Just back from a firm that supplies machine builders with ready robot stations. The builders put them into inspection and assembly cells, beside people and without a fence. They want a six-axis collaborative robot arm on a low stand, with an inspection camera and its cables already fitted: 3,000 a year. It is a middle-priced product. They compare prices, but a stopped cell costs them more.

What it must do:
- Carry 10 kg, camera included, with the load's centre up to 100 mm ahead of the tool face and 50 mm off its axis.
- Reach 1418 mm to the tool face, and return to a taught pose within 0.05 mm.
- Turn every joint of the bare arm through at least 320°, at 100°/s or more at the two joints nearest the base and 160°/s at the rest.
- Feel a touch and stop. No single sensing fault may hide one.
- Hold its pose when power fails. Any one joint must be releasable alone.
- Show its state by a light on the arm.
- Arm sealed to IP67, as coolant splashes about.
- Arm at most 45 kg, whole station at most 85 kg.
- Work two shifts, with the camera's cables following every joint.

What it must fit:
- Tool face to ISO 9409-1-50-4-M6, with 24 V, one input and one output on M8 sockets.
- Arm foot: four M8 on a 170 mm circle, and two 8 mm pins opposite each other on that circle. Builders also swap arms between stands.
- The cell's anchored frame: 80 x 40 aluminium uprights with 8 mm slots, at 496 x 380 mm centres. The arm's foot goes 250 to 350 mm above it.
- The camera: body 90 x 60 x 35 mm, four M3 on 38 x 30 mm, two M12 sockets, cables of 6 and 6.5 mm.
- A separate controller, which holds the 200 V servo amplifiers and the stop circuit.

Processes and suppliers are open.

# The design

**What 10 kg at full stretch asks**

The load weighs 98 N. With the arm straight out, its centre lies 710 + 540 + 160 + 100 = 1510 mm from the shoulder axis J2, which makes 148 N m. I estimate another 163 N m for links, drives and dress pack, so J2 must hold about 311 N m. The elbow J3 sees 98 N x 0.80 m = 78 N m and about 45 N m of links: 123 N m. The load can also lie 200 mm across the arm, 150 mm by the wrist's offset and 50 mm of its own. With the arm tilted to suit, J2 then needs about 312 N m and J3 126 N m.

At J4 the worst pose bends the wrist square. The load then hangs 260 mm one way and 200 mm the other, 328 mm in all, or 32 N m. With the wrist's own weight that is about 36 N m. J5 needs about 28 N m and J6 about 5 N m.

**Limbs that pass each other**

An elbow with both limbs in one plane is slimmer. But 150 mm from its axis the limbs have radii of about 54 and 53 mm, so they touch while still 42° apart. That leaves 276° of the 320° asked. I therefore set the upper arm 220 mm beside J1 and bring the forearm back into J1's plane. The forearm swings past, and J3 gets 540°.

The wrist works the same way, with J6 150 mm beside the forearm. The reach follows: 710 + 540 + 160 = 1410 mm along the arm and 150 mm across it give 1418 mm.

**Joints without backlash, open in the middle**

A planetary gear with one arc minute of play would move the tool by 0.00029 x 1418 = 0.4 mm, eight times the allowance. Strain wave gears avoid that backlash and leave room for a hollow shaft. Motors, brakes, encoders and gears are bought, in three motor sizes:

| Joint | Motor x ratio x 0.73 | Needed | Gear peak | Brake x ratio |
|---|---|---|---|---|
| J2 | 2.7 x 160 x 0.73 = 315 N m | 312 | 453 | 640 |
| J3 | 1.5 x 120 x 0.73 = 131 N m | 126 | 217 | 240 |
| J4 | 0.54 x 120 x 0.73 = 47 N m | 36 | 70 | 84 |

J1 shares J2's drive; J5 and J6 share J4's motor. J2 is the tight one. At full stretch 453 - 312 = 141 N m is left to accelerate about 40 kg m² of arm and load and, seen through the gear, some 28 kg m² of rotor, so 120°/s takes about 1 s.

Tilting sizes the bearings. J2's peak tilts J1 with 453 N m, against 580 allowed. J4 carries forearm and load on a long lever, which I estimate at 177 N m at each start and 205 N m in an emergency stop. The small bearing allows 140 N m, so J4 keeps the small motor but gets a larger bearing, rated at 245 N m.

**Feeling a touch**

Motor current costs nothing to read, but the gear and its seals swallow 27% of 432 N m, or 117 N m at J2. That is 83 N at the tool, and it varies with temperature. So each joint has a torque sensor between gear and next link: a disc of 42CrMo4 steel tempered to 900 MPa. Thin upright ribs bear the tilt, and four thin webs carry the gauges. Opposite webs form one bridge, so there are two separate bridges, each with its own electronics, and the controller compares them. I estimate 260 MPa in J1's ribs with full tilt and peak torque together, against 300 MPa endurance.

**Cast limbs with doors**

The links are A356 aluminium castings with walls of 4 mm, and 5 mm in the upper arm. At the upper arm's waist, 106 mm across, even 453 N m makes only 12 MPa. The openings decide, not the tube. They are needed because each link is screwed to its sensor from inside, which keeps those screws dry. At the shoulder and the elbow end of the upper arm a bead inside the rim stiffens the opening and takes in the bosses on its flanks. My estimate there is still 57 MPa against about 60 endured. That misses the fatigue margin usual for load-bearing castings. Both rims must be thicker. By how much is still to be worked out, together with the room for keys and plugs; J2 has only 3 N m to spare for the weight.

Three thousand a year pays for permanent moulds for the base and the compact housings. Upper arm and forearm, whose moulds would be the largest, are sand cast.

The forearm's door is at its far end, some 430 mm from J4, too far for a key. A turned hub is screwed to J4's sensor first. The forearm slides onto its 92 mm spigot and is held by sixteen radial M5 under a green ring.

Six moulded PC-ABS covers close the doors on foam gaskets, each screw clamping through a steel sleeve. A lens in the shoulder cover shows the arm's state. Lip seals close the running seams.

**Wires that twist instead of bending**

An outside harness would snag, so it runs through all six shafts, in tubes that turn with the next link and not with the motor. Loose fine-stranded wires twist between a tie at each end. At J6, 225° over 172 mm is 1310° per metre, and the data cores are chosen for 1600. Standoffs lengthen the spans; without them J6 would reach 1920 and J3 1730. Each brake has its own wire, so one joint can be freed alone.

The harness has three sections, tested on the bench, which part at plugs under the upper arm and forearm covers.

**Keeping the conduit out of the forearm**

The camera's cables run outside in a 33 mm conduit, so that they can be changed without opening the arm. It ends in a ball held 133 mm from J6. On the turning flange it would sweep into the forearm, which lies beside J6 on a centre line only 150 mm away. So a collar of glass-filled nylon clears the flange and grips the wrist behind it. The conduit follows J1 to J5, and two free cable loops of 405 and 430 mm take J6.

**Stand and foot**

The frame carries the cell's 80 x 40 profile upward, tied by 40 x 40 rails under a 10 mm steel plate. The foot has one round pin hole and one slot. Two round holes 170 mm apart would jam on some stands, and arms must be exchangeable.


**Building it**

Each drive is assembled on the bench, lowered into its link and screwed down; then come sensor and next link. Forearm, J5, J6 and flange are built aside and slid onto the hub as one unit. Drilled marks across each seam show zero. The exact zero is set after the link screws are tight, since the pins leave some tenths of a milliradian.

**Check against the brief**

- Payload: to be tested. On paper J2 needs 312 of 315 N m. This is the thinnest margin: links only 2% heavier than estimated would use it up. J3's 126 of 131 N m is thin too. J2 must be worked out again with the thicker rim at the upper arm's elbow end, whose weight J3 doesn't carry. A joint that falls short needs a larger motor, and J2 a larger gear as well.
- Reach: met, 1418 mm.
- Return within 0.05 mm: to be tested.
- Travel: met on the bare arm, 360° at the least. The controller bars poses in which links, stand or camera would meet.
- Speed: not shown yet. The 120 and 180°/s planned, against 100 and 160 asked, take 3200 and 3600 rpm at the motors. Their supplier must confirm that under load on 200 V.
- Touch and single faults: two channels at every joint, but on one disc, board and data line; faults in these and stopping force to be tested. The controller must also stop the arm at a missing or frozen reading, or one that doesn't fit load and motion. A fault analysis has to show that nothing slips past.
- Holding: met at rest. The smallest brake margin is 240 against 126 N m, at J3. But a power cut in full motion shuts all brakes at once. In the worst pose I estimate 870 N m of tilt at J1 then, above the 580 allowed in work, so this stop must stay rare and is to be tested. J1 can bear it now and then. Crossed rollers on a 106 mm circle are commonly rated at some 45 kN at rest, which makes 45,000 x 0.106 / 2 = 2385 N m. The sensor's ribs would see at most 260 x 870 / 453 = 499 MPa, and their steel yields at about 650. The gears are still in doubt: every brake can hold more than its gear's peak, at J2 640 against 453 N m. Their supplier must confirm a torque for rare stops, or the brakes must be weaker. The stop button, too, still cuts motors and brakes at once. The controller's stop circuit must let the motors slow the arm first, which takes J2 about 1 s from full speed, and shut the brakes once it stands, or after 1.2 s at the latest. Then only a power cut stops it this hard.
- Release of one joint: not met yet. Each brake has its own wire, but the release unit isn't in the model. It needs a 24 V battery, and must plug into the signal socket in place of the controller's cable and free one brake for as long as its button is held. The arm must be propped first.
- State light: met.
- IP67: to be tested.
- Mass: estimated at 40 kg for the arm and 75 kg for the station, inside both limits; to be weighed.
- Two shifts: missed for cells that work near the ends of travel. The cables follow every joint, but there conduit and camera cables flex about twice as hard as is usual for long life. Cells should work nearer mid-travel. Where they can't, conduit and cables must be changed at a fixed interval, which a flexing test has to set before release. Loops long enough to halve the flexing would hang out beside people: the one over the elbow would grow from 1260 to about 2500 mm. The life of gears, seals and inner wires has yet to be worked out, from a typical cell's loads and hours.
- Tool face, M8 sockets, foot and camera: met, with four M6 on 50 mm round a 31.5 mm recess; 24 V, one input and one output; four M8 and two 8 mm pins on 170 mm; four M3 on 38 x 30 mm.
- Cell frame: partly met. The posts match its uprights and put the foot 302 mm above it, but the joint between posts and uprights is missed. In a power cut at full speed I reckon with 870 N m of tilt at J1 and 700 N sideways, 450 mm above the seam. That makes 1185 N m, or up to 2.0 kN of pull at one corner, and posts that only stood there would lift. The joint needs plates bolted into the slots across all four seams. Their size and place are still to be worked out: on the outer 80 mm faces, plates 10 mm thick would stand in the forearm's way when it swings down beside the stand.
- Controller: met. Two sockets on the base take its cables.
- Price: not costed.

The two wide openings miss their fatigue margin. Other risks remain: the gear supplier must confirm the bearing ratings and a torque for rare stops, and the motor supplier the speeds.

**Not yet an arm to stand beside**

The model that follows has neither the thicker rims nor the joint between posts and uprights, and no brake release unit. All three hold up the release, and so do the stop circuit and the flexing test that has to set the interval for conduit and cables.

design.py (build123d, millimetres) builds the pieces and their assembly, and ends with product, the parts list, where each made piece names the folder of its shop programs. Its other words: bodies: what moves as one, the first standing still; joins: how the copies of a body hold; joints: a tree, each at 0 in the pose drawn; couples: gears, screws, belts and cables; order: each copy with the way it comes from, and how far; show: about six seconds of the product at work; stands: false if it is held, hung or bolted down; mounted: what a wall, door or bench holds; yearly: how many are made in a year; spec: the ratings, loads, sizes and flows of such a product; drives: what moves each axis; tools: tool points with their payload; harnesses: wires and cables with their ends, holds and runs, cut to length. Part 1 of 4:

FILE: design.py
"""Six-axis collaborative arm, 10 kg and 1418 mm, on its stand, with an inspection camera and its dress pack."""
from functools import cache
from math import copysign, cos, degrees, dist, exp, hypot, log, radians, sin, sqrt, tan
from types import SimpleNamespace

from build123d import *


class Sizes(SimpleNamespace):
    """A named list of sizes."""
    __hash__ = object.__hash__


# ---------------------------------------------------------------- axes
J2_HEIGHT, UPPER_ARM, FOREARM, WRIST_OFFSET, FLANGE_DISTANCE = 245, 710, 540, 150, 160
ARM_OFFSET = 220  # centre line of the upper arm beside J1
J1_SEAT = 140  # the J1 drive's seat above the mounting face
J2_SEAT, J3_SEAT, J4_SEAT, J5_SEAT, J6_SEAT = 122, 76, 106, 61, 103  # each seam, from the crossing of two axes
POSE = (48, 61, -37, 44.5, -50, 109)  # J1 to J6, from upper arm upright, forearm level and the camera's plugs beside the conduit's holder
TRAVEL = (360, 360, 540, 380, 360, 450)
SPEED = (120, 120, 180, 180, 180, 180)
SEAM = 0.8  # running gap between two links
STAND_H, PLATE_T = 292, 10

# ---------------------------------------------------------------- skin
# A link lies in its XY plane: a tube along +Y, and at each corner a barrel along +X that ends in a ball. Rows are (distance, radius).
# A cover is what lies beyond a plane, slanted by "slant" and "offset" out from the corner; "screws" are degrees from its tip.
WALL, ARM_WALL, COVER_WALL = 4, 5, 2.5
SHOULDER_CORNER = Sizes(y=0, way=1, barrel=((0, 80), (122, 80)), blend=12, slant=45, offset=4, screws=(0, 41, -41, 128, -128))
LOWER_CORNER = Sizes(y=0, way=1, barrel=((0, 79), (98, 80)), blend=16, slant=19, offset=33, screws=(0, 34, -34, 118, -118, 180))
UPPER_CORNER = Sizes(y=UPPER_ARM, way=-1, barrel=((0, 64), (144, 62)), blend=22, slant=22, offset=15, screws=(0, 48, -48, 122, -122))
ELBOW_CORNER = Sizes(y=0, way=1, barrel=((0, 62), (76, 62)), blend=12, slant=22, offset=21, screws=(0, 44, -44, 132, -132))
FOREARM_CORNER = Sizes(y=0, way=1, barrel=((0, 55), (61, 47)), blend=10, slant=28, offset=10, screws=(42, -42, 132, -132))
WRIST_CORNER = Sizes(y=0, way=1, barrel=((0, 55), (70, 47), (89, 47)), blend=16, slant=45, offset=5, screws=(40, -40, 124, -124))
SHOULDER = Sizes(tube=((0, 80), (127, 80)), corners=(SHOULDER_CORNER,), crown=(112, 24), points=48)
ARM = Sizes(tube=((0, 79), (100, 68), (230, 59), (380, 54), (500, 53), (590, 55), (660, 61), (710, 64)), corners=(LOWER_CORNER, UPPER_CORNER), crown=None, points=28)
ELBOW = Sizes(tube=((0, 62), (60, 60), (106, 57), (156, 53)), corners=(ELBOW_CORNER,), crown=None, points=28)
FORE = Sizes(tube=((0, 55), (75, 46), (150, 45), (280, 48), (384, 53), (434, 57)), corners=(FOREARM_CORNER,), crown=None, points=28)
WRIST = Sizes(tube=((0, 55), (75, 47), (103, 47)), corners=(WRIST_CORNER,), crown=None, points=28)


def wall_of(link):
    return ARM_WALL if link is ARM else WALL


def radius_at(rows, s):
    """The radius at s, on a smooth curve through the rows that is level at both ends."""
    rates = [(b[1] - a[1]) / (b[0] - a[0]) for a, b in zip(rows, rows[1:])]
    slopes = [0, *(2 * p * q / (p + q) if p * q > 0 else 0 for p, q in zip(rates, rates[1:])), 0]
    for (s0, r0), (s1, r1), p, q in zip(rows, rows[1:], slopes, slopes[1:]):
        if s <= s1:
            t, h = max(s - s0, 0) / (s1 - s0), s1 - s0
            return r0 + (r1 - r0) * t * t * (3 - 2 * t) + h * t * (1 - t) * (p * (1 - t) - q * t)
    return rows[-1][1]


def height(link, corner, x, y, z):
    """How far a point stands outside the skin: barrel, ball and tube, blended in the crotch."""
    v, ball = (y - corner.y) * corner.way, corner.barrel[0][1]
    barrel = hypot(min(x, 0), v, z) - radius_at(corner.barrel, x)
    tube = hypot(x, min(v, 0), z) - radius_at(link.tube, y)
    if link.crown:  # the tube ends in a flat dome with a round edge
        dome, edge = link.crown
        side, top = hypot(x, z) - ball + edge, hypot(x, min(v + ball - dome, 0), z) - dome + edge
        tube = max(side, top) - edge + max(edge / 2 - abs(side - top), 0) ** 2 / (2 * edge) * min(max(-v / 40, 0), 1) ** 2
    blend = corner.blend * min(max(x, 0) * max(v, 0) / ball ** 2, 1)
    if min(barrel, tube) < -2 * WALL - blend:
        return min(barrel, tube)
    return min(barrel, tube) - max(2 * blend - abs(barrel - tube), 0) ** 2 / (8 * blend or 1)


def reach(link, corner, start, way, depth):
    """The point that lies depth under the skin, going from start along way."""
    near, far = 0, 200
    while far - near > 1e-4:
        mid = (near + far) / 2
        near, far = (mid, far) if height(link, corner, *(a + mid * b for a, b in zip(start, way))) < -depth else (near, mid)
    return Vector(start) + Vector(way) * near


def sections(link, corner, depth, length):
    """Outlines from the barrel's end round the corner and along the tube; they fan out about the crotch."""
    pivot, out = corner.barrel[0][1] + corner.blend + 6, []
    step = corner.barrel[0][1] * 4.5 / link.points
    stations = [0]
    while stations[-1] < length:
        stations.append(stations[-1] + step * min(1 + stations[-1] / pivot / 2, 1.8))
    while -stations[0] < corner.barrel[-1][0] + 45 or len(stations) % 2 or len(stations) < 30:  # an even count gives a cubic loft
        stations.insert(0, stations[0] - step * min(1 - stations[0] / pivot / 2, 1.4))
    for s in stations:
        x, v = max(-s, 0), max(s, 0)
        dx, dv = (pivot + 14 * log(1 + exp((t - pivot) / 14)) - t for t in (x, v))
        dx, dy = dx / hypot(dx, dv), dv * corner.way / hypot(dx, dv)
        turns = [radians(20 + 360 * k / link.points) for k in range(link.points)]
        points = [reach(link, corner, (x, corner.y + v * corner.way, 0), (dx * cos(t), dy * cos(t), sin(t)), depth) for t in turns]
        n, ring = link.points // 4, points * 2
        ways = [(ring[k * n + 1] - ring[k * n - 1]) * (2 / 3) - (ring[k * n + 2] - ring[k * n - 2]) / 12 for k in range(5)]
        out.append(Wire([Edge.make_spline(ring[k * n:k * n + n + 1], ways[k:k + 2], parameters=list(range(n + 1)), scale=False) for k in range(4)]))
    return out


@cache
def skin(link, depth=0):
    """The link's outer body, or the body that lies depth inside it. It runs on past the seams."""
    if len(link.corners) == 1:
        return Solid.make_loft(sections(link, link.corners[0], depth, link.tube[-1][0] + 45))
    first, second = (sections(link, corner, depth, UPPER_ARM / 2 - 20) for corner in link.corners)
    return Solid.make_loft(first + second[::-1])


def rim(corner):
    """The plane of a cover's seam: z points out through the cover, x to its tip."""
    c, s = cos(radians(corner.slant)), sin(radians(corner.slant))
    out = Vector(-c, -s * corner.way, 0)
    return Plane(Vector(0, corner.y, 0) + out * corner.offset, x_dir=(-s, c * corner.way, 0), z_dir=out)


def across_barrel(x, y=0, way=1):
    return Plane((x, y, 0), x_dir=(0, 0, 1), z_dir=(way, 0, 0))


def across_tube(y, way=1):
    return Plane((0, y, 0), x_dir=(0, 0, 1), z_dir=(0, way, 0))


# Each drive's seat, with z toward its output: in the link that holds it, and in the link that it turns.
HOLDS = (Plane.XY.offset(J1_SEAT), across_barrel(J2_SEAT), across_barrel(ARM_OFFSET - J3_SEAT, UPPER_ARM),
         across_tube(J4_SEAT), across_barrel(J5_SEAT), across_tube(J6_SEAT))
TURNS = (across_tube(J2_HEIGHT - J1_SEAT, -1), across_barrel(ARM_OFFSET - J2_SEAT, 0, -1), across_barrel(J3_SEAT, 0, -1),
         across_tube(FOREARM - J4_SEAT, -1), across_barrel(WRIST_OFFSET - J5_SEAT, 0, -1), Plane.XY)
CLOCK = (0, 0, -90, 180, 0, 120)  # the turned link's angle on the output with the axis at zero
SENSE = (1, -1, -1, -1, 1, -1)  # an axis counts with (1) or against (-1) its drive's z
LINK = [Pos(0, 0, STAND_H + PLATE_T)]  # where base, shoulder, upper arm, elbow, forearm, wrist and flange stand
for held, turned, clock, sense, angle in zip(HOLDS, TURNS, CLOCK, SENSE, POSE):
    LINK.append(LINK[-1] * held.location * Rot(0, 0, clock + sense * angle) * turned.location.inverse())
FIXED = [LINK[k] * HOLDS[k].location for k in range(6)]  # where each drive's fixed parts stand
OUTPUT = [LINK[k + 1] * TURNS[k].location for k in range(6)]  # and its turning parts


def point(place, x=0, y=0, z=0):
    return [round(v, 4) for v in (place * Pos(x, y, z)).position]


def heading(place, x=0, y=0, z=0):
    return [round(v, 7) for v in ((place * Pos(x, y, z)).position - place.position).normalized()]


# ---------------------------------------------------------------- standard sizes
PITCH = {3: 0.5, 4: 0.7, 5: 0.8, 6: 1, 8: 1.25}
CLEAR = {3: 3.4, 4: 4.5, 5: 5.5, 6: 6.6, 8: 9}
CAP_HEAD = {3: (5.5, 2.5), 4: (7, 3), 5: (8.5, 4), 6: (10, 5), 8: (13, 6)}  # ISO 4762: head and key
FIT, SLIP, BOND, LEAD_IN = 0.02, 0.08, 0.05, 0.5  # play of a close pilot, an easy one and a bonded seat, on the diameter; chamfer
PRESS = 0.01  # a bearing seat (k5) is so much over size, and a dowel's hole (P7) so much under
DIAMOND_LAND, DIAMOND_FLANK = 0.25, 30  # a diamond pin's two lands as a share of its diameter, and the slant of its flanks
STANDING, HANGING = (Align.CENTER, Align.CENTER, Align.MIN), (Align.CENTER, Align.CENTER, Align.MAX)


def ring_of(diameter, count, start=None):
    """Places on a bolt circle, half a step off the x axis unless start is given."""
    turns = [radians((180 / count if start is None else start) + 360 * k / count) for k in range(count)]
    return [(diameter / 2 * cos(t), diameter / 2 * sin(t)) for t in turns]


def on(z, places):
    return Locations(*[(x, y, z) for x, y in places])


def chamfered(corners):
    """The points of an outline; a third number cuts that corner off."""
    points = []
    for before, (r, z, *cut), after in zip(corners[-1:] + corners, corners, corners[1:] + corners[:1]):
        for other in (before, after) if cut else ():
            share = cut[0] / hypot(other[0] - r, other[1] - z)
            points.append((r + (other[0] - r) * share, z + (other[1] - z) * share))
        points += [] if cut else [(r, z)]
    return points


def half_section(corners, rounded=0):
    """A sketch of (radius, z) corners, to be revolved about Z. rounded: the radius of its first corner."""
    with BuildSketch(Plane.XZ) as sketch:
        with BuildLine():
            Polyline(*chamfered(corners), close=True)
        make_face()
        if rounded:
            fillet(sketch.vertices().sort_by_distance((*corners[0], 0))[0], rounded)
    return sketch.sketch


def turned(corners):
    with BuildPart() as part:
        revolve(half_section(corners), Axis.Z)
    return part.part


def sleeve(bore, outside, z0, z1):
    return turned([(bore / 2, z0), (outside / 2, z0), (outside / 2, z1), (bore / 2, z1)])


@cache
def make_cap_screw(d, length):
    head, key = CAP_HEAD[d]
    with BuildPart() as screw:
        revolve(half_section([(0, -length), (d / 2, -length, d / 10), (d / 2, 0), (head / 2, 0), (head / 2, d, d / 12), (0, d)]), Axis.Z)
        with BuildSketch(Plane.XY.offset(d)):
            RegularPolygon(key / 2, 6, major_radius=False)
        extrude(amount=-0.55 * d, mode=Mode.SUBTRACT)
    return screw.part


def make_dowel(d):
    return turned([(0, 0), (d.dowel / 2, 0, 0.3), (d.dowel / 2, d.dowel_l, 0.3), (0, d.dowel_l)])


def make_diamond_pin(d):
    """Sets only the angle of what a pilot centres. Its round shank is pressed in with a relieved side of the head, along X, toward the pilot."""
    head, land, half, slope = d.dowel - FIT, DIAMOND_LAND * d.dowel, d.dowel_l / 2, tan(radians(DIAMOND_FLANK))
    waist = (land + sqrt(head ** 2 - land ** 2) * slope) / 2
    with BuildPart() as pin:
        revolve(half_section([(0, 0), (d.dowel / 2, 0, 0.3), (d.dowel / 2, half), (head / 2, half), (head / 2, d.dowel_l, LEAD_IN), (0, d.dowel_l)]), Axis.Z)
        with BuildSketch(Plane.XY.offset(half)):
            Circle(d.dowel)
            Polygon((waist, 0), (0, waist / slope), (-waist, 0), (0, -waist / slope), align=None, mode=Mode.SUBTRACT)
        extrude(amount=half, mode=Mode.SUBTRACT)
    return pin.part


# ---------------------------------------------------------------- drives, in three sizes of gear and four of bearing
# Every piece of a drive has its origin on the drive's seat, with z toward the output. A ring of screws is (circle, count, thread, length).
# Gear units, motors, brakes and encoders are built by their makers to the robot's outline. A gear bears "average" all day and "peak" at each start,
# Two end rings of the same section lie in "end_groove": one keeps the wave generator on the rotor shaft, the other brake hub and encoder ring.
# A motor case's shoulder lies "set_back" behind the gear's depth, so that its screws have two diameters of thread in the aluminium motor plate.
# Screws are class 12.9 with a locking coat. Each unit's flange is laid in sealant, which is not drawn
def drive_sizes(**sizes):
    """Adds the stations along the axis, from the driven link's bulkhead back to the encoder."""
    d = Sizes(**sizes)
    d.rated = int(min(d.average, d.torque * d.ratio * EFFICIENCY))
    d.face = d.output + d.sensor_t
    d.back = d.face + d.bulkhead
    d.teeth_z = d.lid - d.depth
    d.case_z = -d.depth - d.set_back
    d.wall_z = -d.depth - d.bearing_w - d.lip_w + 1
    d.stack_top = d.wall_z - 1 - d.overhang
    d.stack_end = d.stack_top - d.stack
    d.flange_z = d.stack_end - d.overhang - 1
    d.brake_z = d.flange_z - d.rear_t
    d.encoder_z = d.brake_z - d.brake_l
    d.end = d.encoder_z - d.encoder_l
    d.clip_z = d.brake_z - d.clip[2]
    d.tail_z = d.end + BUSH_L + BUSH_GAP
    d.code_z = d.tail_z + TAIL_LAND + d.clip[2]
    d.hub_z = d.encoder_z + ENCODER_SPIGOT[1] + 0.5
    d.end_rings = (d.teeth_z + d.teeth_w, d.tail_z + TAIL_LAND)
    d.mouth_r = d.tube[0] / 2 - d.tube[1] - MOUTH_PROUD
    d.nose = d.shaft - 2
    d.ring_t = (d.bearing - d.shaft) / 6
    d.spline_r = d.bearing / 2 - 1.7 * d.ring_t - 0.3
    d.socket_r = d.brake_screws[0] / 2
    d.brake_holes = ring_of(*d.brake_screws[:2], 0)
    d.bracket_holes = [p for p in ring_of(d.brake_screws[0], 4) if p[0] > 0]
    d.board_holes = [(-d.board_x, y) for y in (-BOARD_PITCH / 2, BOARD_PITCH / 2)]
    return d


EFFICIENCY = 0.73  # of a gear with its seals
BOARD_PITCH, BOARD_T, SPACER_L, BRACKET_T, FINGER_L, TIE_AT = 29, 1.6, 3, 1.5, 14, 8
FLAT, END_STEP, WAVE_WASHER, REAR_PILOT, BEARING_LIP, SENSOR_PILOT, GAUGE_RECESS = 0.6, 0.5, 0.8, 1.5, 2, 3, 1
WEBS = (0, 90, 180, 270)
TAIL_LAND = 1.2
MOTOR_PLATE_SCREWS, MOTOR_PLATE_RIM = (110, 8, 3, 16), (116, 2)  # the rim's bore and height
BRAKE_TEETH, BRAKE_HEAD_SUNK, TUBE_STOP, TUBE_PLAY, TUBE_PRESS = 18, 5.5, 2.2, 0.1, 0.03
BRAKE_RIM, ENCODER_SPIGOT = (1.2, 2), (3, 1.5)  # pilots (H7/h6): width and height of the rim that centres the brake on the motor; how far the spigot that centres the encoder on the brake reaches past the rotor bearing's radius, and its height
BUSH_L, BUSH_LIP, BUSH_WALL, BUSH_COLLAR, BUSH_PLAY, BUSH_PRESS = 4.7, 1.9, 1.5, 1, 0.4, 0.06
BUSH_SEAT, BUSH_GAP = 3.2, 0.8  # a bush's length in the encoder's floor, and from its collar to the rotor shaft
MOUTH_R, MOUTH_PROUD = 1.5, 0.25  # both ends of a cable tube lie behind a round lip, which is narrower than its bore
LARGE = drive_sizes(  # J1 and J2
    name="Large", gear="short cup 40", ratio=160, average=316, peak=453, tilt=580, pitch_d=101.6, teeth_w=10,
    body=120, depth=26, lid=8, case_thread=9, flange=142, flange_t=18, cup_z=6, race=106, roller=6.5, output=25,
    flange_screws=(132, 12, 5, 30), output_screws=(68, 8, 8, 16), output_sunk=8.5, link_screws=(112, 12, 6, 20), case_screws=(94, 4, 4, 60), brake_screws=(74, 3, 3, 30),
    seal=150, seal_w=4, seat_t=12, bulkhead=8, sensor=124, sensor_t=14, sensor_thread=14, slots=(84, 100), web=(8, 1), ribs=24, rib=1.1, board_x=22, tube=(30, 1), bundle=7, dowel=6, dowel_l=12, earth=(6, 8),
    case=103, spigot=86, set_back=3, stator=85, stack=26, overhang=5.5, stator_bore=63, rotor_bore=51, torque=2.7, amps=2.8, shaft=40, shaft_bore=33,
    bearing=52, bearing_w=7, clip=(39, 2.3, 1.5), end_groove=37, lip=47, nose_lip=48, lip_w=4, rear_t=6, brake=82, brake_l=20, hold=4, encoder_l=10, plug="Nano-Fit 2x2", socket=(9, 6),
    grams=dict(spline=350, outer=890, inner=1190, cup=150, cam=480, stack=330, windings=190, rotor=190, brake=520, disc=28, hub=62, clip=3.4, encoder=70, ring=10, bearing=17))
MEDIUM = drive_sizes(  # J3
    name="Medium", gear="high-torque cup 25", ratio=120, average=140, peak=217, tilt=258, pitch_d=63.5, teeth_w=10,
    body=90, depth=22, lid=3, case_thread=12, flange=110, flange_t=15, cup_z=5, race=76, roller=5.5, output=21,
    flange_screws=(102, 12, 4, 25), output_screws=(53, 8, 6, 16), output_sunk=6, link_screws=(85, 8, 5, 16), case_screws=(78.5, 4, 4, 60), brake_screws=(59, 3, 3, 25),
    seal=116, seal_w=3, seat_t=10, bulkhead=7, sensor=95, sensor_t=12, sensor_thread=12, slots=(66, 76), web=(7, 0.6), ribs=16, rib=0.8, board_x=18, tube=(22, 1), bundle=5.5, dowel=4, dowel_l=10, earth=(4, 6),
    case=87, spigot=68, set_back=0, stator=70, stack=22, overhang=5, stator_bore=51, rotor_bore=40, torque=1.5, amps=1.8, shaft=30, shaft_bore=24,
    bearing=42, bearing_w=7, clip=(29, 2.3, 1.5), end_groove=27, lip=37, nose_lip=35, lip_w=4, rear_t=6, brake=66, brake_l=15, hold=2, encoder_l=10, plug="Nano-Fit 2x2", socket=(9, 6),
    grams=dict(spline=420, outer=470, inner=430, cup=60, cam=130, stack=195, windings=125, rotor=115, brake=270, disc=16, hub=35, clip=2.6, encoder=46, ring=8, bearing=13))
SMALL = drive_sizes(  # J5 and J6
    name="Small", gear="high-torque cup 17", ratio=120, average=51, peak=70, tilt=140, pitch_d=43.2, teeth_w=7,
    body=64, depth=16, lid=3, case_thread=12, flange=80, flange_t=13, cup_z=4.3, race=60, roller=5, output=17,
    flange_screws=(74, 8, 3, 20), output_screws=(37, 8, 4, 10), output_sunk=4.5, link_screws=(63, 6, 4, 12), case_screws=(56.5, 4, 3, 45), brake_screws=(41, 3, 3, 20),
    seal=86, seal_w=3, seat_t=8, bulkhead=5, sensor=72, sensor_t=8, sensor_thread=8, slots=(47, 55), web=(6, 0.6), ribs=8, rib=1.5, board_x=14.5, tube=(15, 0.5), bundle=5, dowel=3, dowel_l=8, earth=(3, 5),
    case=63, spigot=47, set_back=0, stator=50, stack=18, overhang=4, stator_bore=35, rotor_bore=26, torque=0.54, amps=0.7, shaft=20, shaft_bore=16,
    bearing=27, bearing_w=4, clip=(19.2, 1.75, 1.2), end_groove=17.4, lip=25, nose_lip=24, lip_w=3, rear_t=5, brake=48, brake_l=12, hold=0.7, encoder_l=9, plug="JST PA 4", socket=(10.5, 5.4),
    grams=dict(spline=160, outer=185, inner=225, cup=20, cam=45, stack=90, windings=50, rotor=50, brake=115, disc=7, hub=11, clip=1, encoder=22, ring=2, bearing=3))
ROLL = drive_sizes(**vars(SMALL) | dict(  # J4 carries forearm, wrist and load on a long lever: it has the small gear and motor behind a larger bearing and sensor
    name="Roll", tilt=245, body=76, flange=94, flange_t=15, race=72, roller=6, output=19,
    flange_screws=(88, 12, 3, 25), output_screws=(40, 8, 5, 20), output_sunk=5.5, link_screws=(75, 8, 5, 20),
    seal=100, seat_t=10, bulkhead=10, sensor=84, sensor_t=18, sensor_thread=11, slots=(52, 66), web=(5, 0.6), ribs=16, rib=1.1, earth=(4, 8),
    grams=SMALL.grams | dict(spline=310, outer=290, inner=455)))
DRIVES = (LARGE, LARGE, MEDIUM, ROLL, SMALL, SMALL)
MOTORS = (LARGE, LARGE, MEDIUM, SMALL, SMALL, SMALL)  # the size of all that lies behind the gear
MOTOR_CLOCK = (0, -90, 180, 0, 0, 0)  # a motor is turned on its gear so that its plugs and bracket clear the harness


def shaft_end(d):
    """The section of the rotor shaft's ends, with their driving flat."""
    with BuildSketch() as sketch:
        Circle((d.shaft - END_STEP + FIT) / 2)
        with Locations(((d.shaft - END_STEP + FIT) / 2 - FLAT, 0)):
            Rectangle(5, d.shaft, align=(Align.MIN, Align.CENTER), mode=Mode.SUBTRACT)
    return sketch.sketch


def spline_back(d):
    """The screws that hold the motor to a circular spline, and the face that they enter."""
    return (MOTOR_PLATE_SCREWS, d.teeth_z) if d is LARGE else (d.case_screws, -d.depth)


def make_circular_spline(d):
    teeth, body = d.pitch_d / 2 + 0.1, (d.body - FIT) / 2  # the fine teeth are smooth faces
    screws, face = spline_back(d)
    pilot, step = (MOTOR_PLATE_RIM[0] - FIT) / 2, face + MOTOR_PLATE_RIM[1] + 0.3
    back = [(body, step, LEAD_IN), (pilot, step), (pilot, face, 0.3)] if d is LARGE else [(body, face, LEAD_IN), (d.spigot / 2, face), (d.spigot / 2, d.teeth_z)]
    with BuildPart() as ring:
        revolve(half_section([(teeth + 2, 0), (body, 0), *back, (teeth, d.teeth_z), (teeth, d.teeth_z + d.teeth_w), (teeth + 2, d.teeth_z + d.teeth_w)]), Axis.Z)
        with on(face, ring_of(*screws[:2])):
            Hole(screws[2] / 2, d.case_thread)
    return ring.part


def motor_plate_profile(d=LARGE):
    """The large wave generator is wider than its motor's spigot. So the motor has a plate of its own, and the gear goes on after wave generator and end ring."""
    outside, rim, crest = d.body / 2 - 0.2, MOTOR_PLATE_RIM[0] / 2, d.teeth_z + MOTOR_PLATE_RIM[1]
    relief, floor = d.pitch_d / 2 + 0.5, d.teeth_z - 0.5
    return [(d.spigot / 2, floor), (relief, floor), (relief, d.teeth_z), (rim, d.teeth_z), (rim, crest, 0.3), (outside, crest, 0.3), (outside, d.case_z, LEAD_IN), (d.spigot / 2, d.case_z, 0.3)]


def make_motor_plate(d=LARGE):
    with BuildPart() as plate:
        revolve(half_section(motor_plate_profile(d)), Axis.Z)
        with on(d.case_z, ring_of(*d.case_screws[:2])):
            Hole(d.case_screws[2] / 2)
        with on(d.case_z, ring_of(*MOTOR_PLATE_SCREWS[:2])):
            Hole(CLEAR[MOTOR_PLATE_SCREWS[2]] / 2)
    return plate.part


def make_flexspline(d):
    r, top, boss, bore = d.pitch_d / 2, d.cup_z, 0.38 * d.pitch_d, d.nose_lip / 2
    return turned([(r, d.teeth_z), (r, d.teeth_z + d.teeth_w), (r - 0.4, d.teeth_z + d.teeth_w + 1), (r - 0.4, top - 1, 1.5), (boss, top - 1), (boss, top), (bore, top),
                   (bore, top - 4), (boss, top - 4), (boss, top - 1.6), (r - 1, top - 1.6, 1.2), (r - 1, d.teeth_z)])


def make_wave_generator(d):
    r, top = d.pitch_d / 2 - 1.1, d.teeth_z + d.teeth_w  # the oval is drawn round
    with BuildPart() as cam:
        revolve(half_section([(0, d.teeth_z), (r, d.teeth_z), (r, top), (0.94 * r, top), (0.94 * r, top - 2), (0.8 * r, top - 2), (0.8 * r, top), (0, top)]), Axis.Z)
        extrude(shaft_end(d), -d.depth, mode=Mode.SUBTRACT)
    return cam.part


def roller_track(d, play):
    middle, half = (d.cup_z + d.flange_t) / 2, d.roller * cos(radians(45))
    return [(d.race / 2 + play, middle - half), (d.race / 2 + play + half, middle), (d.race / 2 + play, middle + half)]


def make_output_bearing_outer(d):
    with BuildPart() as ring:
        revolve(half_section([(d.race / 2 + 0.05, 0), *roller_track(d, 0.05), (d.race / 2 + 0.05, d.flange_t), (d.flange / 2, d.flange_t, 0.3), (d.flange / 2, 0)]), Axis.Z)
        with on(0, ring_of(*d.flange_screws[:2])):
            Hole(CLEAR[d.flange_screws[2]] / 2)
        with Locations((d.flange_screws[0] / 2, 0)):
            Hole((d.dowel + FIT) / 2, d.dowel_l / 2 + 1)
    return ring.part


def make_output_bearing_inner(d):
    bore, pilot = d.tube[0] / 2 + 0.1, d.tube[0] / 2 + 5
    with BuildPart() as ring:
        revolve(half_section([(bore, d.cup_z), (d.race / 2, d.cup_z), *roller_track(d, 0), (d.race / 2, d.output, LEAD_IN),
                              (pilot, d.output, 0.3), (pilot, d.output - 3), (bore, d.output - 3)]), Axis.Z)
        with on(d.output, ring_of(*d.output_screws[:2])):
            Hole(d.output_screws[2] / 2, 2 * d.output_screws[2] + 1)
    return ring.part


def make_stator(d):
    with BuildPart() as stack:
        add(sleeve(d.stator_bore, d.stator, d.stack_end, d.stack_top))
        with Locations((0, 0, d.stack_end)), PolarLocations(d.stator_bore / 2, 18):
            Box(2.4, 1.2, d.stack, align=STANDING, mode=Mode.SUBTRACT)
    return stack.part


def make_windings(d):
    """Both potted end windings, and the lead-out that carries the motor's socket to the back of the drive."""
    inner, outer = d.stator_bore / 2 + 1.3, d.stator / 2 - 2
    with BuildPart() as windings:
        for root, tip in ((d.stack_top, d.stack_top + d.overhang), (d.stack_end, d.stack_end - d.overhang)):
            revolve(half_section([(inner, root), (outer, root), (outer, tip, 1), (inner, tip, 1)]), Axis.Z)
        with Locations((0, -d.socket_r, d.flange_z + 2.5)):
            Box(*d.socket, d.flange_z + 2.5 - d.end, align=HANGING)
    return windings.part


def make_rotor(d):
    with BuildPart() as rotor:
        add(sleeve(d.rotor_bore, d.stator_bore - 1.2, d.stack_end, d.stack_top))
        with Locations((0, 0, d.stack_end)), PolarLocations(d.stator_bore / 2, 20):
            Box(4, 0.5, d.stack, align=STANDING, mode=Mode.SUBTRACT)
    return rotor.part


def case_profile(d):
    """The front bearing floats in the case, on a wave washer."""
    bore, front, rear, floor = (d.stator + BOND) / 2, 2 - d.depth, d.flange_z - REAR_PILOT, d.wall_z + d.bearing_w + WAVE_WASHER
    return [(d.lip / 2, front, 0.3), ((d.spigot - FIT) / 2, front, LEAD_IN), ((d.spigot - FIT) / 2, d.case_z), (d.case / 2, d.case_z, LEAD_IN), (d.case / 2, rear, 0.3),
            (bore, rear, LEAD_IN), (bore, d.stack_top), (bore - 1, d.stack_top), (bore - 1, d.wall_z), (d.bearing / 2, d.wall_z, LEAD_IN), (d.bearing / 2, floor), (d.lip / 2, floor)]


def make_motor_case(d):
    with BuildPart() as case:
        revolve(half_section(case_profile(d)), Axis.Z)
        with on(d.case_z, ring_of(*d.case_screws[:2])):
            Hole(CLEAR[d.case_screws[2]] / 2)
    return case.part


def rear_flange_profile(d):
    """The rear bearing takes the gear's thrust both ways: its outer ring lies between the flange's lip and the brake's end plate. A rim centres the brake."""
    boss, pilot, lip, floor = d.bearing / 2 + 3, d.stator / 2, d.bearing / 2 - d.ring_t, d.brake_z + d.bearing_w
    seat, edge, crest = d.brake / 2, d.brake / 2 + BRAKE_RIM[0], d.brake_z - BRAKE_RIM[1]
    return [(lip, floor + BEARING_LIP, 0.3), (boss, floor + BEARING_LIP, LEAD_IN), (boss, d.flange_z), (pilot, d.flange_z, 0.3), (pilot, d.flange_z - REAR_PILOT),
            (d.case / 2, d.flange_z - REAR_PILOT, 0.3), (d.case / 2, d.brake_z, 0.3), (edge, d.brake_z), (edge, crest, 0.2), (seat, crest, 0.3), (seat, d.brake_z),
            (d.bearing / 2, d.brake_z, LEAD_IN), (d.bearing / 2, floor), (lip, floor)]


def lead_notch(d):
    """The way for the motor's lead-out: width, and how near it comes to the axis."""
    return d.socket[0] + 3, d.socket_r - d.socket[1] / 2 - 1


def make_rear_flange(d):
    width, near = lead_notch(d)
    with BuildPart() as flange:
        revolve(half_section(rear_flange_profile(d)), Axis.Z)
        with on(d.brake_z, ring_of(*d.case_screws[:2])):
            Hole(CLEAR[d.case_screws[2]] / 2)
        with on(d.brake_z, d.brake_holes):
            Hole(d.brake_screws[2] / 2)
        with BuildSketch(Plane.XY.offset(d.brake_z)), Locations((0, -near)):
            RectangleRounded(width, d.case, 3.5, align=(Align.CENTER, Align.MAX))
        extrude(amount=d.rear_t, both=True, mode=Mode.SUBTRACT)
    return flange.part


def shaft_profile(d, stock=0):
    """The nose runs in the gear's inner seal, which keeps the grease out of the bore. stock: what is left on the faces that are ground."""
    nose, end, seat, rotor = (size / 2 + stock for size in (d.nose, d.shaft - END_STEP, d.shaft + PRESS, d.rotor_bore - BOND))
    tip, cam, shoulder, step, collar = d.cup_z - 0.8, d.teeth_z + d.teeth_w, d.brake_z + d.bearing_w, d.shaft / 2 + 1.2, d.rotor_bore / 2 + 1
    return [(d.shaft_bore / 2, tip), (nose, tip, LEAD_IN), (nose, cam), (end, cam, 0.3), (end, d.teeth_z), (seat, d.teeth_z - 0.9), (seat, d.wall_z), (step, d.wall_z),
            (step, d.stack_top + 2), (collar, d.stack_top + 2), (collar, d.stack_top), (rotor, d.stack_top), (rotor, d.stack_end, LEAD_IN), (step, d.stack_end), (step, shoulder),
            (seat, shoulder), (seat, d.clip_z - 1.5), (end, d.clip_z - 2), (end, d.code_z, 0.3), (d.nose / 2, d.code_z), (d.nose / 2, d.tail_z, 0.3), (d.shaft_bore / 2, d.tail_z)]


def clip_grooves(d):
    """Diameter, from and to."""
    return (d.clip[0], d.clip_z, d.brake_z), *[(d.end_groove, z, z + d.clip[2]) for z in d.end_rings]


def shaft_flats(d):
    return (d.teeth_z, d.teeth_z + d.teeth_w), (d.tail_z, d.clip_z - 2)


def make_rotor_shaft(d):
    with BuildPart() as shaft:
        revolve(half_section(shaft_profile(d)), Axis.Z)
        add([sleeve(groove, d.bearing, low, high) for groove, low, high in clip_grooves(d)], mode=Mode.SUBTRACT)
        for low, high in shaft_flats(d):
            with Locations(((d.shaft - END_STEP) / 2 - FLAT, 0, low)):
                Box(5, d.shaft, high - low, align=(Align.MIN, Align.CENTER, Align.MIN), mode=Mode.SUBTRACT)
    return shaft.part


def make_bearing_inner(d):
    r, ring, w = d.shaft / 2, d.ring_t, d.bearing_w
    return turned([(r, 0, 0.3), (r + ring, 0), (r + ring, 0.3 * w), (r + 2 * ring, 0.3 * w), (r + 2 * ring, 0.7 * w), (r + ring, 0.7 * w), (r + ring, w), (r, w, 0.3)])


def make_bearing_outer(d):
    r, ring, w = d.bearing / 2, d.ring_t, d.bearing_w
    shield, track = r - 2 * ring + 0.2, r - ring + 0.03
    return turned([(r, 0, 0.3), (r, w, 0.3), (shield, w), (shield, 0.7 * w + 0.03), (track, 0.7 * w + 0.03), (track, 0.3 * w - 0.03), (shield, 0.3 * w - 0.03), (shield, 0)])


def make_wave_washer(d):
    z = d.wall_z + d.bearing_w
    return sleeve(d.bearing - 3 * d.ring_t, d.bearing - 0.3, z, z + WAVE_WASHER)  # drawn flat, at its fitted height


def make_snap_ring(groove, width, thickness):
    with BuildPart() as ring:
        with BuildSketch():
            Circle(groove / 2 + width)
            Circle(groove / 2, mode=Mode.SUBTRACT)
            Rectangle(groove, 3, align=(Align.MIN, Align.CENTER), mode=Mode.SUBTRACT)
        extrude(amount=thickness)
    return ring.part


def make_lip_seal(bore, outside, width):
    r, o = bore / 2, outside / 2 + 0.1  # the rubber jacket is over size, and the lip under
    return turned([(o, 0, 0.3), (o, width, 0.3), (r + 0.7, width), (r - 0.1, 0.8), (r + 0.3, 0), (r + 1, 0.4), (r + 1.3, width - 1), (o - 0.9, width - 1), (o - 0.9, 0)])


def make_brake(d):
    """Yoke with coil and springs, armature and end plate; its socket rises beside the encoder."""
    bore, room, outside = d.bearing / 2 - d.ring_t, d.socket_r - 3.5, (d.brake - FIT) / 2
    recess, floor = d.bearing / 2 + ENCODER_SPIGOT[0], d.encoder_z + ENCODER_SPIGOT[1] + 0.3
    with BuildPart() as brake:
        revolve(half_section([(bore, d.brake_z), (outside, d.brake_z, 0.3), (outside, d.encoder_z, 0.3), (recess, d.encoder_z, 0.2), (recess, floor), (bore, floor), (bore, d.brake_z - 4.1),
                              (room, d.brake_z - 4.1), (room, d.brake_z - 1.9), (bore, d.brake_z - 1.9)]), Axis.Z)
        with on(d.brake_z, d.brake_holes):
            Hole(CLEAR[3] / 2)
        with Locations((0, -d.socket_r - 3, d.brake_z)):
            Box(d.socket[0] + 1, d.socket[1] + 6.4, d.brake_l, align=HANGING, mode=Mode.SUBTRACT)
        with Locations((0, d.socket_r, d.encoder_z)):
            Box(7.5, 5.8, d.encoder_l, align=HANGING)
    return brake.part


def brake_spline(d, play=0):
    with BuildSketch() as spline:
        Circle(d.spline_r + play)
        with PolarLocations(d.spline_r + 0.7 * d.ring_t + play, BRAKE_TEETH):
            Rectangle(d.ring_t, d.shaft / 10 + 2 * play, align=(Align.MAX, Align.CENTER))
    return spline.sketch


def make_brake_hub(d):
    """Stops on the snap ring, and is the stop of the encoder's ring."""
    with BuildPart() as hub:
        extrude(Pos(0, 0, d.clip_z) * brake_spline(d), d.hub_z - d.clip_z)
        with Locations((0, 0, d.clip_z)):
            Cylinder((d.shaft + SLIP) / 2, 2.5, align=HANGING, mode=Mode.SUBTRACT)
        extrude(shaft_end(d), d.end, mode=Mode.SUBTRACT)
    return hub.part


def make_brake_disc(d):
    """Slides on the hub's splines, so that the armature presses it against the end plate."""
    with BuildPart() as disc:
        with BuildSketch(Plane.XY.offset(d.brake_z - 2)):
            Circle(d.socket_r - 4)
            add(brake_spline(d, FIT), mode=Mode.SUBTRACT)
        extrude(amount=-2)
    return disc.part


def make_encoder(d):
    """It has no bearing: its spigot and the brake's rim keep it within 0.05 of the rotor's axis, against a gap of 0.4 to its ring."""
    room, bore, floor = d.spline_r + 0.3, d.tube[0] / 2 + BUSH_WALL, d.end + BUSH_SEAT
    spigot, crest = (d.bearing - FIT) / 2 + ENCODER_SPIGOT[0], d.encoder_z + ENCODER_SPIGOT[1]
    with BuildPart() as encoder:
        revolve(half_section([(room, crest), (spigot, crest, 0.3), (spigot, d.encoder_z), (d.brake / 2, d.encoder_z),
                              (d.brake / 2, d.end, 0.3), (bore, d.end), (bore, floor, 0.3), (room, floor)]), Axis.Z)
        with on(d.end, d.brake_holes):
            Hole(CLEAR[3] / 2)
            Cylinder(3, BRAKE_HEAD_SUNK, align=STANDING, mode=Mode.SUBTRACT)
        with on(d.end, d.bracket_holes):
            Hole(1.5)
        with on(d.end, [(0, -d.socket_r - 3), (0, d.socket_r + 3)]):
            Box(d.socket[0] + 1, 12.4, d.encoder_l, align=STANDING, mode=Mode.SUBTRACT)
        with Locations((-d.socket_r, 0, d.end)):
            Box(5.6, 14.4, 1, align=HANGING)
    return encoder.part


def make_encoder_ring(d):
    """Smaller than the brake disc's bore, so that a worn brake comes off over it."""
    with BuildPart() as ring:
        add(sleeve(0, 2 * d.spline_r - 0.2, d.code_z, d.hub_z))
        extrude(shaft_end(d), d.end, mode=Mode.SUBTRACT)
    return ring.part


def make_tube_bush(d):
    """Keeps the cable tube's free end off the rotor shaft, and the harness off that end. Its play is more than the encoder can stand off the axis.
    It is pressed in from inside: its collar keeps it in the encoder, and the tube's end keeps it off the shaft."""
    bore, seat, collar = (d.tube[0] - TUBE_PLAY + BUSH_PLAY) / 2, (d.tube[0] + BUSH_PRESS) / 2 + BUSH_WALL, d.tube[0] / 2 + BUSH_WALL + BUSH_COLLAR
    lip, floor, top, draft = d.end + BUSH_LIP, d.end + BUSH_SEAT, d.end + BUSH_L, 0.03
    with BuildPart() as bush:
        revolve(half_section([(d.mouth_r, d.end), (seat, d.end, 0.3), (seat + draft, floor), (collar, floor), (collar - draft, top, 0.2), (bore + draft, top, LEAD_IN), (bore, lip),
                              (d.mouth_r, lip, MOUTH_PROUD)], MOUTH_R), Axis.Z)
    return bush.part


def sensor_profile(d):
    seat, stop = (d.tube[0] - TUBE_PLAY - TUBE_PRESS) / 2, d.face - TUBE_STOP
    pilot, outer, hub = d.tube[0] / 2 + 5 - FIT / 2, (d.sensor - SLIP) / 2, d.slots[0] / 2 - 0.5
    return [(d.mouth_r, d.face), (outer, d.face, LEAD_IN), (outer, d.output + 0.5, 0.3), (hub + 0.5, d.output + 0.5), (hub, d.output), (pilot, d.output),
            (pilot, d.output - 2.5, LEAD_IN), (seat, d.output - 2.5, LEAD_IN), (seat, stop), (d.mouth_r, stop, MOUTH_PROUD)]


def sensor_slots(d):
    """Radius, width, half angle and middles of the slots, which lie evenly between the webs and leave the ribs."""
    r, width, count = sum(d.slots) / 4, (d.slots[1] - d.slots[0]) / 2, d.ribs // len(WEBS) + 1
    step = (90 - degrees((d.web[0] - d.rib) / r)) / count
    return r, width, (step - degrees((d.rib + width) / r)) / 2, [web + 45 + (k - (count - 1) / 2) * step for web in WEBS for k in range(count)]


def web_pocket(d):
    """Half angle and floor of the pocket that thins a web from below."""
    r, width, *_ = sensor_slots(d)
    return degrees((d.web[0] / 2 + width) / r), d.face - GAUGE_RECESS - d.web[1]

def make_torque_sensor(d):
    """Many thin upright ribs carry the tilt and yield to torque; four flat webs carry the gauges. The bar comes tempered to 900 MPa, and endures 300 MPa reversed.
    The ribs bear 180 MPa at each start of J4 and 210 in an emergency stop; at J1, 205 under full tilt and 260 with peak torque too.
    At rated torque the gauges strain 270 (large), 250 (medium), 120 (roll) and 190 (small) microstrain."""
    (r, width, half, middles), (span, floor) = sensor_slots(d), web_pocket(d)
    thread = d.output_screws[2]
    with BuildPart() as sensor:
        revolve(half_section(sensor_profile(d), MOUTH_R), Axis.Z)
        add(sleeve(*d.slots, d.face - GAUGE_RECESS, d.face), mode=Mode.SUBTRACT)
        with BuildSketch(Plane.XY.offset(d.face)):
            for middle in middles:
                SlotArc(Edge.make_circle(r, start_angle=middle - half, end_angle=middle + half), width)
        extrude(amount=-d.sensor_t, mode=Mode.SUBTRACT)
        with BuildSketch(Plane.XY.offset(floor)):
            for middle in WEBS:
                SlotArc(Edge.make_circle(r, start_angle=middle - span, end_angle=middle + span), width)
        extrude(amount=-d.sensor_t, mode=Mode.SUBTRACT)
        with on(d.face, ring_of(*d.output_screws[:2])):
            CounterBoreHole(CLEAR[thread] / 2, CAP_HEAD[thread][0] / 2 + 0.25, d.output_sunk)
        with on(d.face, ring_of(*d.link_screws[:2])):
            Hole(d.link_screws[2] / 2, d.sensor_thread)
        with on(d.face, d.bracket_holes + d.board_holes):
            Hole(1.5, d.sensor_thread)
        with Locations((d.link_screws[0] / 2, 0, d.face)):
            Hole((d.dowel - PRESS) / 2)
    return sensor.part


def make_gauge_foil(d):
    """A ring of foil with a pair of shear gauges on each web. Opposite webs make a full bridge, so there are two that share nothing."""
    r, width, *_ = sensor_slots(d)
    with BuildPart() as foil:
        with BuildSketch(Plane.XY.offset(d.face - GAUGE_RECESS)):
            Circle(r + 0.8)
            Circle(r - 0.8, mode=Mode.SUBTRACT)
            with PolarLocations(r - 0.1, 4):
                Rectangle(width - 1, d.web[0] - 1)
        extrude(amount=0.3)
    return foil.part


def tube_ends(d):
    return d.end + TUBE_STOP, d.face - TUBE_STOP


def make_cable_tube(d):
    """Deburred, and ground outside: it is pressed into the sensor up to a shoulder, and turns in the bush."""
    return sleeve(d.tube[0] - 2 * d.tube[1], d.tube[0] - TUBE_PLAY, *tube_ends(d))


def finger_section(x, top):
    """A strip that comes along the floor from +x and is bent up with its back at x."""
    with BuildSketch(Plane.XZ) as sketch:
        with Locations((x, 0)):
            Rectangle(2 * BRACKET_T + 1, top, align=Align.MIN)
        with Locations((x + BRACKET_T, BRACKET_T)):
            Rectangle(top, top, align=Align.MIN, mode=Mode.SUBTRACT)
        for corner, r in (((x, 0, 0), 2 * BRACKET_T), ((x + BRACKET_T, BRACKET_T, 0), BRACKET_T)):
            fillet(sketch.vertices().sort_by_distance(corner)[0], r)
    return sketch.sketch


FINGER_W, FINGER_HEAD, FINGER_NECK, BRACKET_BAR = 5, (8, 3), 6, 8
# Behind J3 and J5 the bracket has a longer finger, and a wall in whose windows (middle, width, height) the harness's Micro-Fit and Nano-Fit plug pairs latch.
PLUG_WALLS = {MEDIUM: Sizes(reach=58, width=68, windows=((-16.5, 22.2, 7.2), (15, 25.2, 7.2))),
              SMALL: Sizes(reach=44, width=52, windows=((-20.5, 6.3, 6.8), (-8.2, 10.2, 7.2), (6.7, 11.3, 6.8), (20, 7.2, 7.2)))}
PLUG_WALL_H, PLUG_WALL_FOOT, WINDOW_Z, FINGER_RISE = 16.5, 12, 10, 10


def bracket_foot(d, wall=None):
    (x, y), root = d.bracket_holes[0], d.bundle / 2 + 2 * BRACKET_T
    with BuildSketch() as foot:
        with Locations((x, 0)):
            SlotCenterToCenter(2 * y, BRACKET_BAR, rotation=90)
            Rectangle(x - root, FINGER_W, align=(Align.MAX, Align.CENTER))
        if wall:
            near, far, half = wall.reach - PLUG_WALL_FOOT, wall.reach - 2 * BRACKET_T, wall.width / 2
            Polygon((x - BRACKET_BAR / 2, 0), (x + BRACKET_BAR / 2, 0), (half, near), (half, far), (-half, far), (-half, near), (x - BRACKET_BAR / 2, near), align=None)
            fillet([foot.vertices().sort_by_distance((u, near, 0))[0] for u in (-half, x - BRACKET_BAR / 2)], 4)
        with Locations(*d.bracket_holes):
            Circle(CLEAR[3] / 2, mode=Mode.SUBTRACT)
    return foot.sketch


def make_cable_bracket(d, wall=None):
    """Holds the harness on the axis, at each end of the cable tube. It is tumbled and coated, so that no bare edge meets a wire."""
    top = FINGER_L + FINGER_RISE if wall else FINGER_L
    with BuildPart() as bracket:
        extrude(bracket_foot(d, wall), BRACKET_T)
        extrude(finger_section(d.bundle / 2, top), FINGER_W / 2, both=True)
        with Locations(*[(d.bundle / 2 + BRACKET_T / 2, 0, z) for z in ((top, top - FINGER_HEAD[1] - FINGER_NECK) if wall else (top,))]):  # stops for the tie
            Box(BRACKET_T, *FINGER_HEAD, align=HANGING)
        if wall:
            extrude(Rot(0, 0, -90) * finger_section(-wall.reach, PLUG_WALL_H), wall.width / 2, both=True)
            for x, width, tall in wall.windows:
                with Locations((x, wall.reach, WINDOW_Z)):
                    Box(width, 3 * BRACKET_T, tall, mode=Mode.SUBTRACT)
    return bracket.part


def mirrored(half):
    return half + [(x, -y) for x, y in half[::-1]]


TOOL_BOARD = mirrored([(5.5, 18), (-4, 18), (-10.5, 9)])
SENSOR_BOARD = mirrored([(5.5, 7.5), (9, 11.5), (21, 11.5), (21, 22), (1, 22), (-5, 17.5), (-10.5, 9)])  # a wing for each bridge


def make_board(outline, holes):
    with BuildPart() as board:
        with BuildSketch():
            Polygon(*outline, align=None)
            with Locations(*holes):
                Circle(1.6, mode=Mode.SUBTRACT)
        extrude(amount=BOARD_T)
    return board.part


BOARD_HOLES = [(0, -BOARD_PITCH / 2), (0, BOARD_PITCH / 2)]


def make_sensor_board():
    return make_board(SENSOR_BOARD, BOARD_HOLES)


def make_tool_board():
    return make_board(TOOL_BOARD, BOARD_HOLES)


# ---------------------------------------------------------------- links
RIM_DEPTH, RIM_T, SCREW_DEPTH, BOSS_R = 5.5, 8, 7, 6  # the opening's edge and the cover's screws lie so far under the skin
RIM_BOSS, BACK_FACE = 10.6, 2
# Two rims lead the arm's torque round a wide opening. A bead stiffens them and takes in the bosses on their flanks, so that no notch lies there.
# Rows are (degrees from the tip, depth under the skin); the bead recedes for the key to J1's screws and for J3's plug bracket
BEADS = {SHOULDER_CORNER: ((0, 13), (135, 13), (180, 8)), UPPER_CORNER: ((0, 7), (25, 6), (50, 13), (180, 13))}
GASKET_T, FOAM_T, FLAT_SEAL_T = 0.5, 0.8, 0.65  # the gap that a gasket fills; closed-cell NBR foam is squeezed 37% in it and rubber 23%
COVER_GAP, COVER_FOAM = 1.3, 2  # under mouldings and sheet, which warp, the foam is thicker and is squeezed by 0.7
COVER_SEAM, COVER_LIP, COVER_LAND = 0.5, 1.2, 4  # a lip hides a cover's gasket, and the land behind it reaches so far under the skin
LIMITER, COVER_SCREW_L = (4.3, 6, 4), 12  # bore, outside and length of the steel sleeves that the cover screws clamp through
ENTRY_LAND = 3.7  # radius of the lands that keep the entry gasket's gap
GATE_LAND = (1.7, 8)  # a further land at the edge takes the mould's gate
RING1 = (83, 117)  # lower and upper edge of the ring at J1, which turns with the shoulder
RING1_NECK = (154, 6)  # the shoulder's neck, on which it is bonded
RING4_L, RING6_L, RING_WALL = 50, 19, 1.8
SEALANT = 0.2  # the line round the lens and under the wrist ring
HUB_D, HUB_L, HUB_ROOM = 92, 46, 73  # the flange body
HUB_SPIGOT, HUB_SHOULDER, HUB_END, HUB_PILOT, HUB_SEAL_Z = 92, 28, 58, 17, 33  # the forearm sits on its hub's spigot, against a shoulder
HUB_SCREWS, HUB_SCREW_R, HUB_SCREW_SUNK = 16, 50.5, 2  # they go into the hub's bulkhead, and each bears 560 N of shear in an emergency stop
HUB_FIT, HUB_PIN = 0.04, Sizes(dowel=3, dowel_l=8, x=49.5)  # H7/g6, and the dowel that keeps J4's zero
CORD, GROOVE_W, GROOVE_DEPTH = 1.5, 2.1, 1.15  # the O-rings on the hub and under the tool plate are squeezed 23% and fill 73% of their grooves
HUB_GROOVE = (HUB_SPIGOT - 2 * GROOVE_DEPTH, HUB_SEAL_Z - GROOVE_W / 2, HUB_SEAL_Z + GROOVE_W / 2)
WRIST_NECK = 90.2
BRIDGE_W, BRIDGE_H, BRIDGES = 6, 7.5, {ARM: (118, 595), FORE: (86, 150)}  # within reach of the openings
EARTH_ANGLES, LUG_T = (120, 270, 225, 315, 300), 0.8  # each link that holds a motor has an earth screw in its bulkhead
POSTS = [ring_of(LARGE.link_screws[0], 12, 0)[k] for k in (1, 4, 11)]  # of the wire plate, between the joint's screws


def on_rim(link, corner, angle, depth, above=0):
    """The place in a cover's seam, or so far above it, that lies depth under the skin."""
    plane = rim(corner).offset(above)
    way = plane.x_dir * cos(radians(angle)) + plane.y_dir * sin(radians(angle))
    return tuple(plane.to_local_coords(reach(link, corner, tuple(plane.origin), tuple(way), depth)))[:2]


def cover_screws(link, corner):
    return [tuple(round(v, 1) for v in on_rim(link, corner, angle, SCREW_DEPTH)) for angle in corner.screws]


def rim_outline(link, corner, depth, above=0):
    with BuildSketch() as sketch:
        with BuildLine():
            Spline(*[on_rim(link, corner, angle + 90, depth, above) for angle in range(0, 360, 10)], periodic=True)
        make_face()
    return sketch.sketch


def on_bead(link, corner, angle):
    return on_rim(link, corner, angle, radius_at(BEADS[corner], abs(angle)))


def bead_outline(link, corner):
    with BuildSketch() as sketch:
        with BuildLine():
            Spline(*[on_bead(link, corner, angle) for angle in range(-180, 180, 10)], periodic=True)
        make_face()
    return sketch.sketch


@cache
def opening(link, corner, beaded=False):
    """The egg-shaped opening under a cover, with the screw bosses standing into it."""
    with BuildSketch() as sketch:
        add(bead_outline(link, corner) if beaded else rim_outline(link, corner, RIM_DEPTH))
        for (x, y), angle in zip(cover_screws(link, corner), corner.screws):
            with Locations(Location((x, y), angle)), Locations((10, 0)):
                SlotCenterToCenter(20, RIM_BOSS, mode=Mode.SUBTRACT)
    return sketch.sketch


def socket_profile(d, mouth=SEAM, pilot=SENSOR_PILOT):
    """The bore on a driven link: seal seat, room for the bearing, pilot for the torque sensor, and the hole in the bulkhead."""
    skirt, ledge, hole = d.flange / 2 + 1, d.face - pilot, d.slots[1] / 2
    return [(d.seal / 2, mouth, LEAD_IN), (d.seal / 2, 2 + d.seal_w), (skirt, 2 + d.seal_w), (skirt, ledge), (d.sensor / 2, ledge, LEAD_IN), (d.sensor / 2, d.face), (hole, d.face), (hole, d.back)]


def cut_socket(plane, d, mouth=SEAM, pilot=SENSOR_PILOT):
    """Machines the end of a link that is screwed to a torque sensor from inside."""
    outside, spot = d.seal / 2 + 12, d.sensor / 2 + 0.5
    add(plane * turned([(0, mouth - 150), (outside, mouth - 150), (outside, mouth), *socket_profile(d, mouth, pilot), (spot, d.back), (spot, d.back + 4), (0, d.back + 4)]), mode=Mode.SUBTRACT)
    drill_bulkhead(plane, d)


def drill_bulkhead(plane, d):
    with Locations(plane.offset(d.face)):
        with on(0, ring_of(*d.link_screws[:2])):
            Cylinder(CLEAR[d.link_screws[2]] / 2, d.bulkhead, align=STANDING, mode=Mode.SUBTRACT)
        with Locations((d.link_screws[0] / 2, 0)):
            Cylinder(d.dowel / 2, d.bulkhead, align=STANDING, mode=Mode.SUBTRACT)


def earth_hole(k):
    return ring_of(DRIVES[k].link_screws[0], 1, EARTH_ANGLES[k])


def tap_earth(plane, k):
    with Locations(plane), on(DRIVES[k].face, earth_hole(k)):
        Cylinder(DRIVES[k].earth[0] / 2, DRIVES[k].bulkhead, align=STANDING, mode=Mode.SUBTRACT)


def cut_seat(plane, d, depth):
    """Machines the end of a link that holds a drive: face, pilot bore, tapped holes and dowel hole."""
    outside = d.seal / 2 + 12
    add(plane * turned([(0, 150), (outside, 150), (outside, 0), (d.body / 2, 0, LEAD_IN), (d.body / 2, -depth), (0, -depth)]), mode=Mode.SUBTRACT)
    with Locations(plane):
        with on(0, ring_of(*d.flange_screws[:2])):
            Hole(d.flange_screws[2] / 2, d.seat_t + 4)
        with Locations((d.flange_screws[0] / 2, 0)):
            Hole((d.dowel - PRESS) / 2, d.dowel_l / 2 + 1)


def plug(plane, d, z0, z1, bore=0):
    return plane * sleeve(bore, d.flange + 16, z0, z1)


def tie_bridges(link):
    """The tops of the bridges that are cast on the back wall of the long links, to tie the harness to."""
    return [(wall_of(link) + BRIDGE_H - radius_at(link.tube, y), y) for y in BRIDGES.get(link, ())]


@cache
def room(link):
    """The hollow of a link, between its bulkheads and under the rims."""
    k = LINKS.index(link)
    driven, held = DRIVES[k], DRIVES[k + 1]
    with BuildPart() as hollow:
        add(skin(link, wall_of(link)))
        add(plug(TURNS[k], driven, -170, driven.back + BACK_FACE) if link is not FORE else TURNS[k] * sleeve(0, 130, -170, HUB_END), mode=Mode.SUBTRACT)
        add(HOLDS[k + 1] * sleeve(0, held.flange + (40 if link is ELBOW else 16), -held.seat_t, 170), mode=Mode.SUBTRACT)
        if link is WRIST:  # thicker under the ring
            add(plug(HOLDS[5], held, -RING6_L - 3, 0, held.flange), mode=Mode.SUBTRACT)
        for x, y in tie_bridges(link):
            with BuildSketch(), Locations((x - 7, y)):
                RectangleRounded(14, 18, 3)
                RectangleRounded(7, 9, 1.5, mode=Mode.SUBTRACT)
            extrude(amount=BRIDGE_W / 2, both=True, mode=Mode.SUBTRACT)
        for corner in link.corners:
            split(bisect_by=rim(corner).offset(-RIM_T), keep=Keep.BOTTOM)
    return hollow.part


LINKS = (SHOULDER, ARM, ELBOW, FORE, WRIST)
RING4 = (radius_at(FORE.tube, FOREARM - J4_SEAT), radius_at(FORE.tube, FOREARM - J4_SEAT - RING4_L))  # outer radius at the elbow and at the forearm


def neck_radius(z):
    """Of hub and forearm, under the ring."""
    return RING4[0] + (RING4[1] - RING4[0]) * z / RING4_L - RING_WALL - 0.1


@cache
def outer_body(link):
    """The skin; on the forearm, with the neck that lies under the ring."""
    if link is not FORE:
        return skin(link)
    wide, narrow = neck_radius(0), neck_radius(RING4_L)
    return skin(link) - TURNS[3] * turned([(wide, -90), (70, -90), (70, RING4_L + 0.5), (narrow, RING4_L), (wide, 0)])


def doorway(link, corner, above=0):
    """The way through a rim. In the shoulder it stops at the bulkhead, so that every screw of J1 keeps its seat."""
    with BuildPart() as prism:
        extrude(rim(corner).offset(above) * opening(link, corner, corner in BEADS), -RIM_T - 1 - above)
        if link is SHOULDER:
            add(plug(TURNS[0], LARGE, -170, LARGE.back + BACK_FACE), mode=Mode.SUBTRACT)
    return prism.part


def cast_shell(link):
    """Skin less hollow, with the rims, openings and tapped bosses for its covers."""
    with BuildPart() as shell:
        add(outer_body(link))
        for corner in link.corners:
            split(bisect_by=rim(corner), keep=Keep.BOTTOM)
            add(doorway(link, corner), mode=Mode.SUBTRACT)
            with Locations(rim(corner)), on(0, cover_screws(link, corner)):
                Hole(2, RIM_T + 1)
        add(room(link), mode=Mode.SUBTRACT)
    return shell.part


SHOULDER_MOUTH = RING1[1] - RING1_NECK[1] - J1_SEAT
SHOULDER_PILOT = 12  # deep, so that the screw at the cover's tip has metal round its whole thread
# Two drilled dimples face each other across each seam when its axis is at zero. Rows are (angle, then radius and z on the fixed side, and on the turned one)
MARK_D, MARK_DEPTH = 3, 0.4
ZERO_MARKS = ((-135, (74.3, -60), (75.9, -54)), (180, (80, -3), (80, 4)), (0, (62, -3), (62, 4)), (0, (57, -3), (52.8, 53)), (0, (47, -3), (47, 4)), (-CLOCK[5], (46.9, -3), (46, 3)))


def mark_place(k, side):
    """In the frame of the link that holds drive k (side 0), or of the link that it turns (1)."""
    angle, (r, z) = ZERO_MARKS[k][0], ZERO_MARKS[k][side + 1]
    return (TURNS[k].location if side else HOLDS[k].location * Rot(0, 0, CLOCK[k])) * Rot(0, 0, angle) * Pos(r, 0, z) * Rot(0, 90, 0)


def drill_marks(*marks, frame=Pos()):
    with Locations(*[frame * mark_place(*mark) for mark in marks]):
        add(turned([(0, -MARK_DEPTH - 0.3 * MARK_D), (MARK_D / 2, -MARK_DEPTH), (MARK_D / 2, 1), (0, 1)]), mode=Mode.SUBTRACT)


def make_shoulder_housing():
    with BuildPart() as housing:
        add(cast_shell(SHOULDER))
        cut_socket(TURNS[0], LARGE, SHOULDER_MOUTH, SHOULDER_PILOT)
        tap_earth(TURNS[0], 0)
        add(TURNS[0] * sleeve(RING1_NECK[0], 170, SHOULDER_MOUTH - 1, RING1[1] - J1_SEAT), mode=Mode.SUBTRACT)
        cut_seat(HOLDS[1], LARGE, LARGE.seat_t + 1)
        drill_marks((1, 0))
    return housing.part


def make_upper_arm():
    with BuildPart() as arm:
        add(cast_shell(ARM))
        cut_socket(TURNS[1], LARGE)
        tap_earth(TURNS[1], 1)
        cut_seat(HOLDS[2], MEDIUM, MEDIUM.seat_t + 1)
        with Locations(TURNS[1]), on(LARGE.face, POSTS):
            Cylinder(2, LARGE.bulkhead, align=STANDING, mode=Mode.SUBTRACT)
        drill_marks((1, 1), (2, 0))
    return arm.part


def make_elbow_housing():
    with BuildPart() as housing:
        add(cast_shell(ELBOW))
        cut_socket(TURNS[2], MEDIUM)
        tap_earth(TURNS[2], 2)
        cut_seat(HOLDS[3], ROLL, ROLL.seat_t + 1)
        split(bisect_by=HOLDS[3], keep=Keep.BOTTOM)
        drill_marks((2, 1), (3, 0))
    return housing.part


def hub_screw_places():
    return [Rot(0, 0, 360 * (k + 0.5) / HUB_SCREWS) * Pos(HUB_SCREW_R, 0, ROLL.face + ROLL.bulkhead / 2) * Rot(0, 90, 90) for k in range(HUB_SCREWS)]
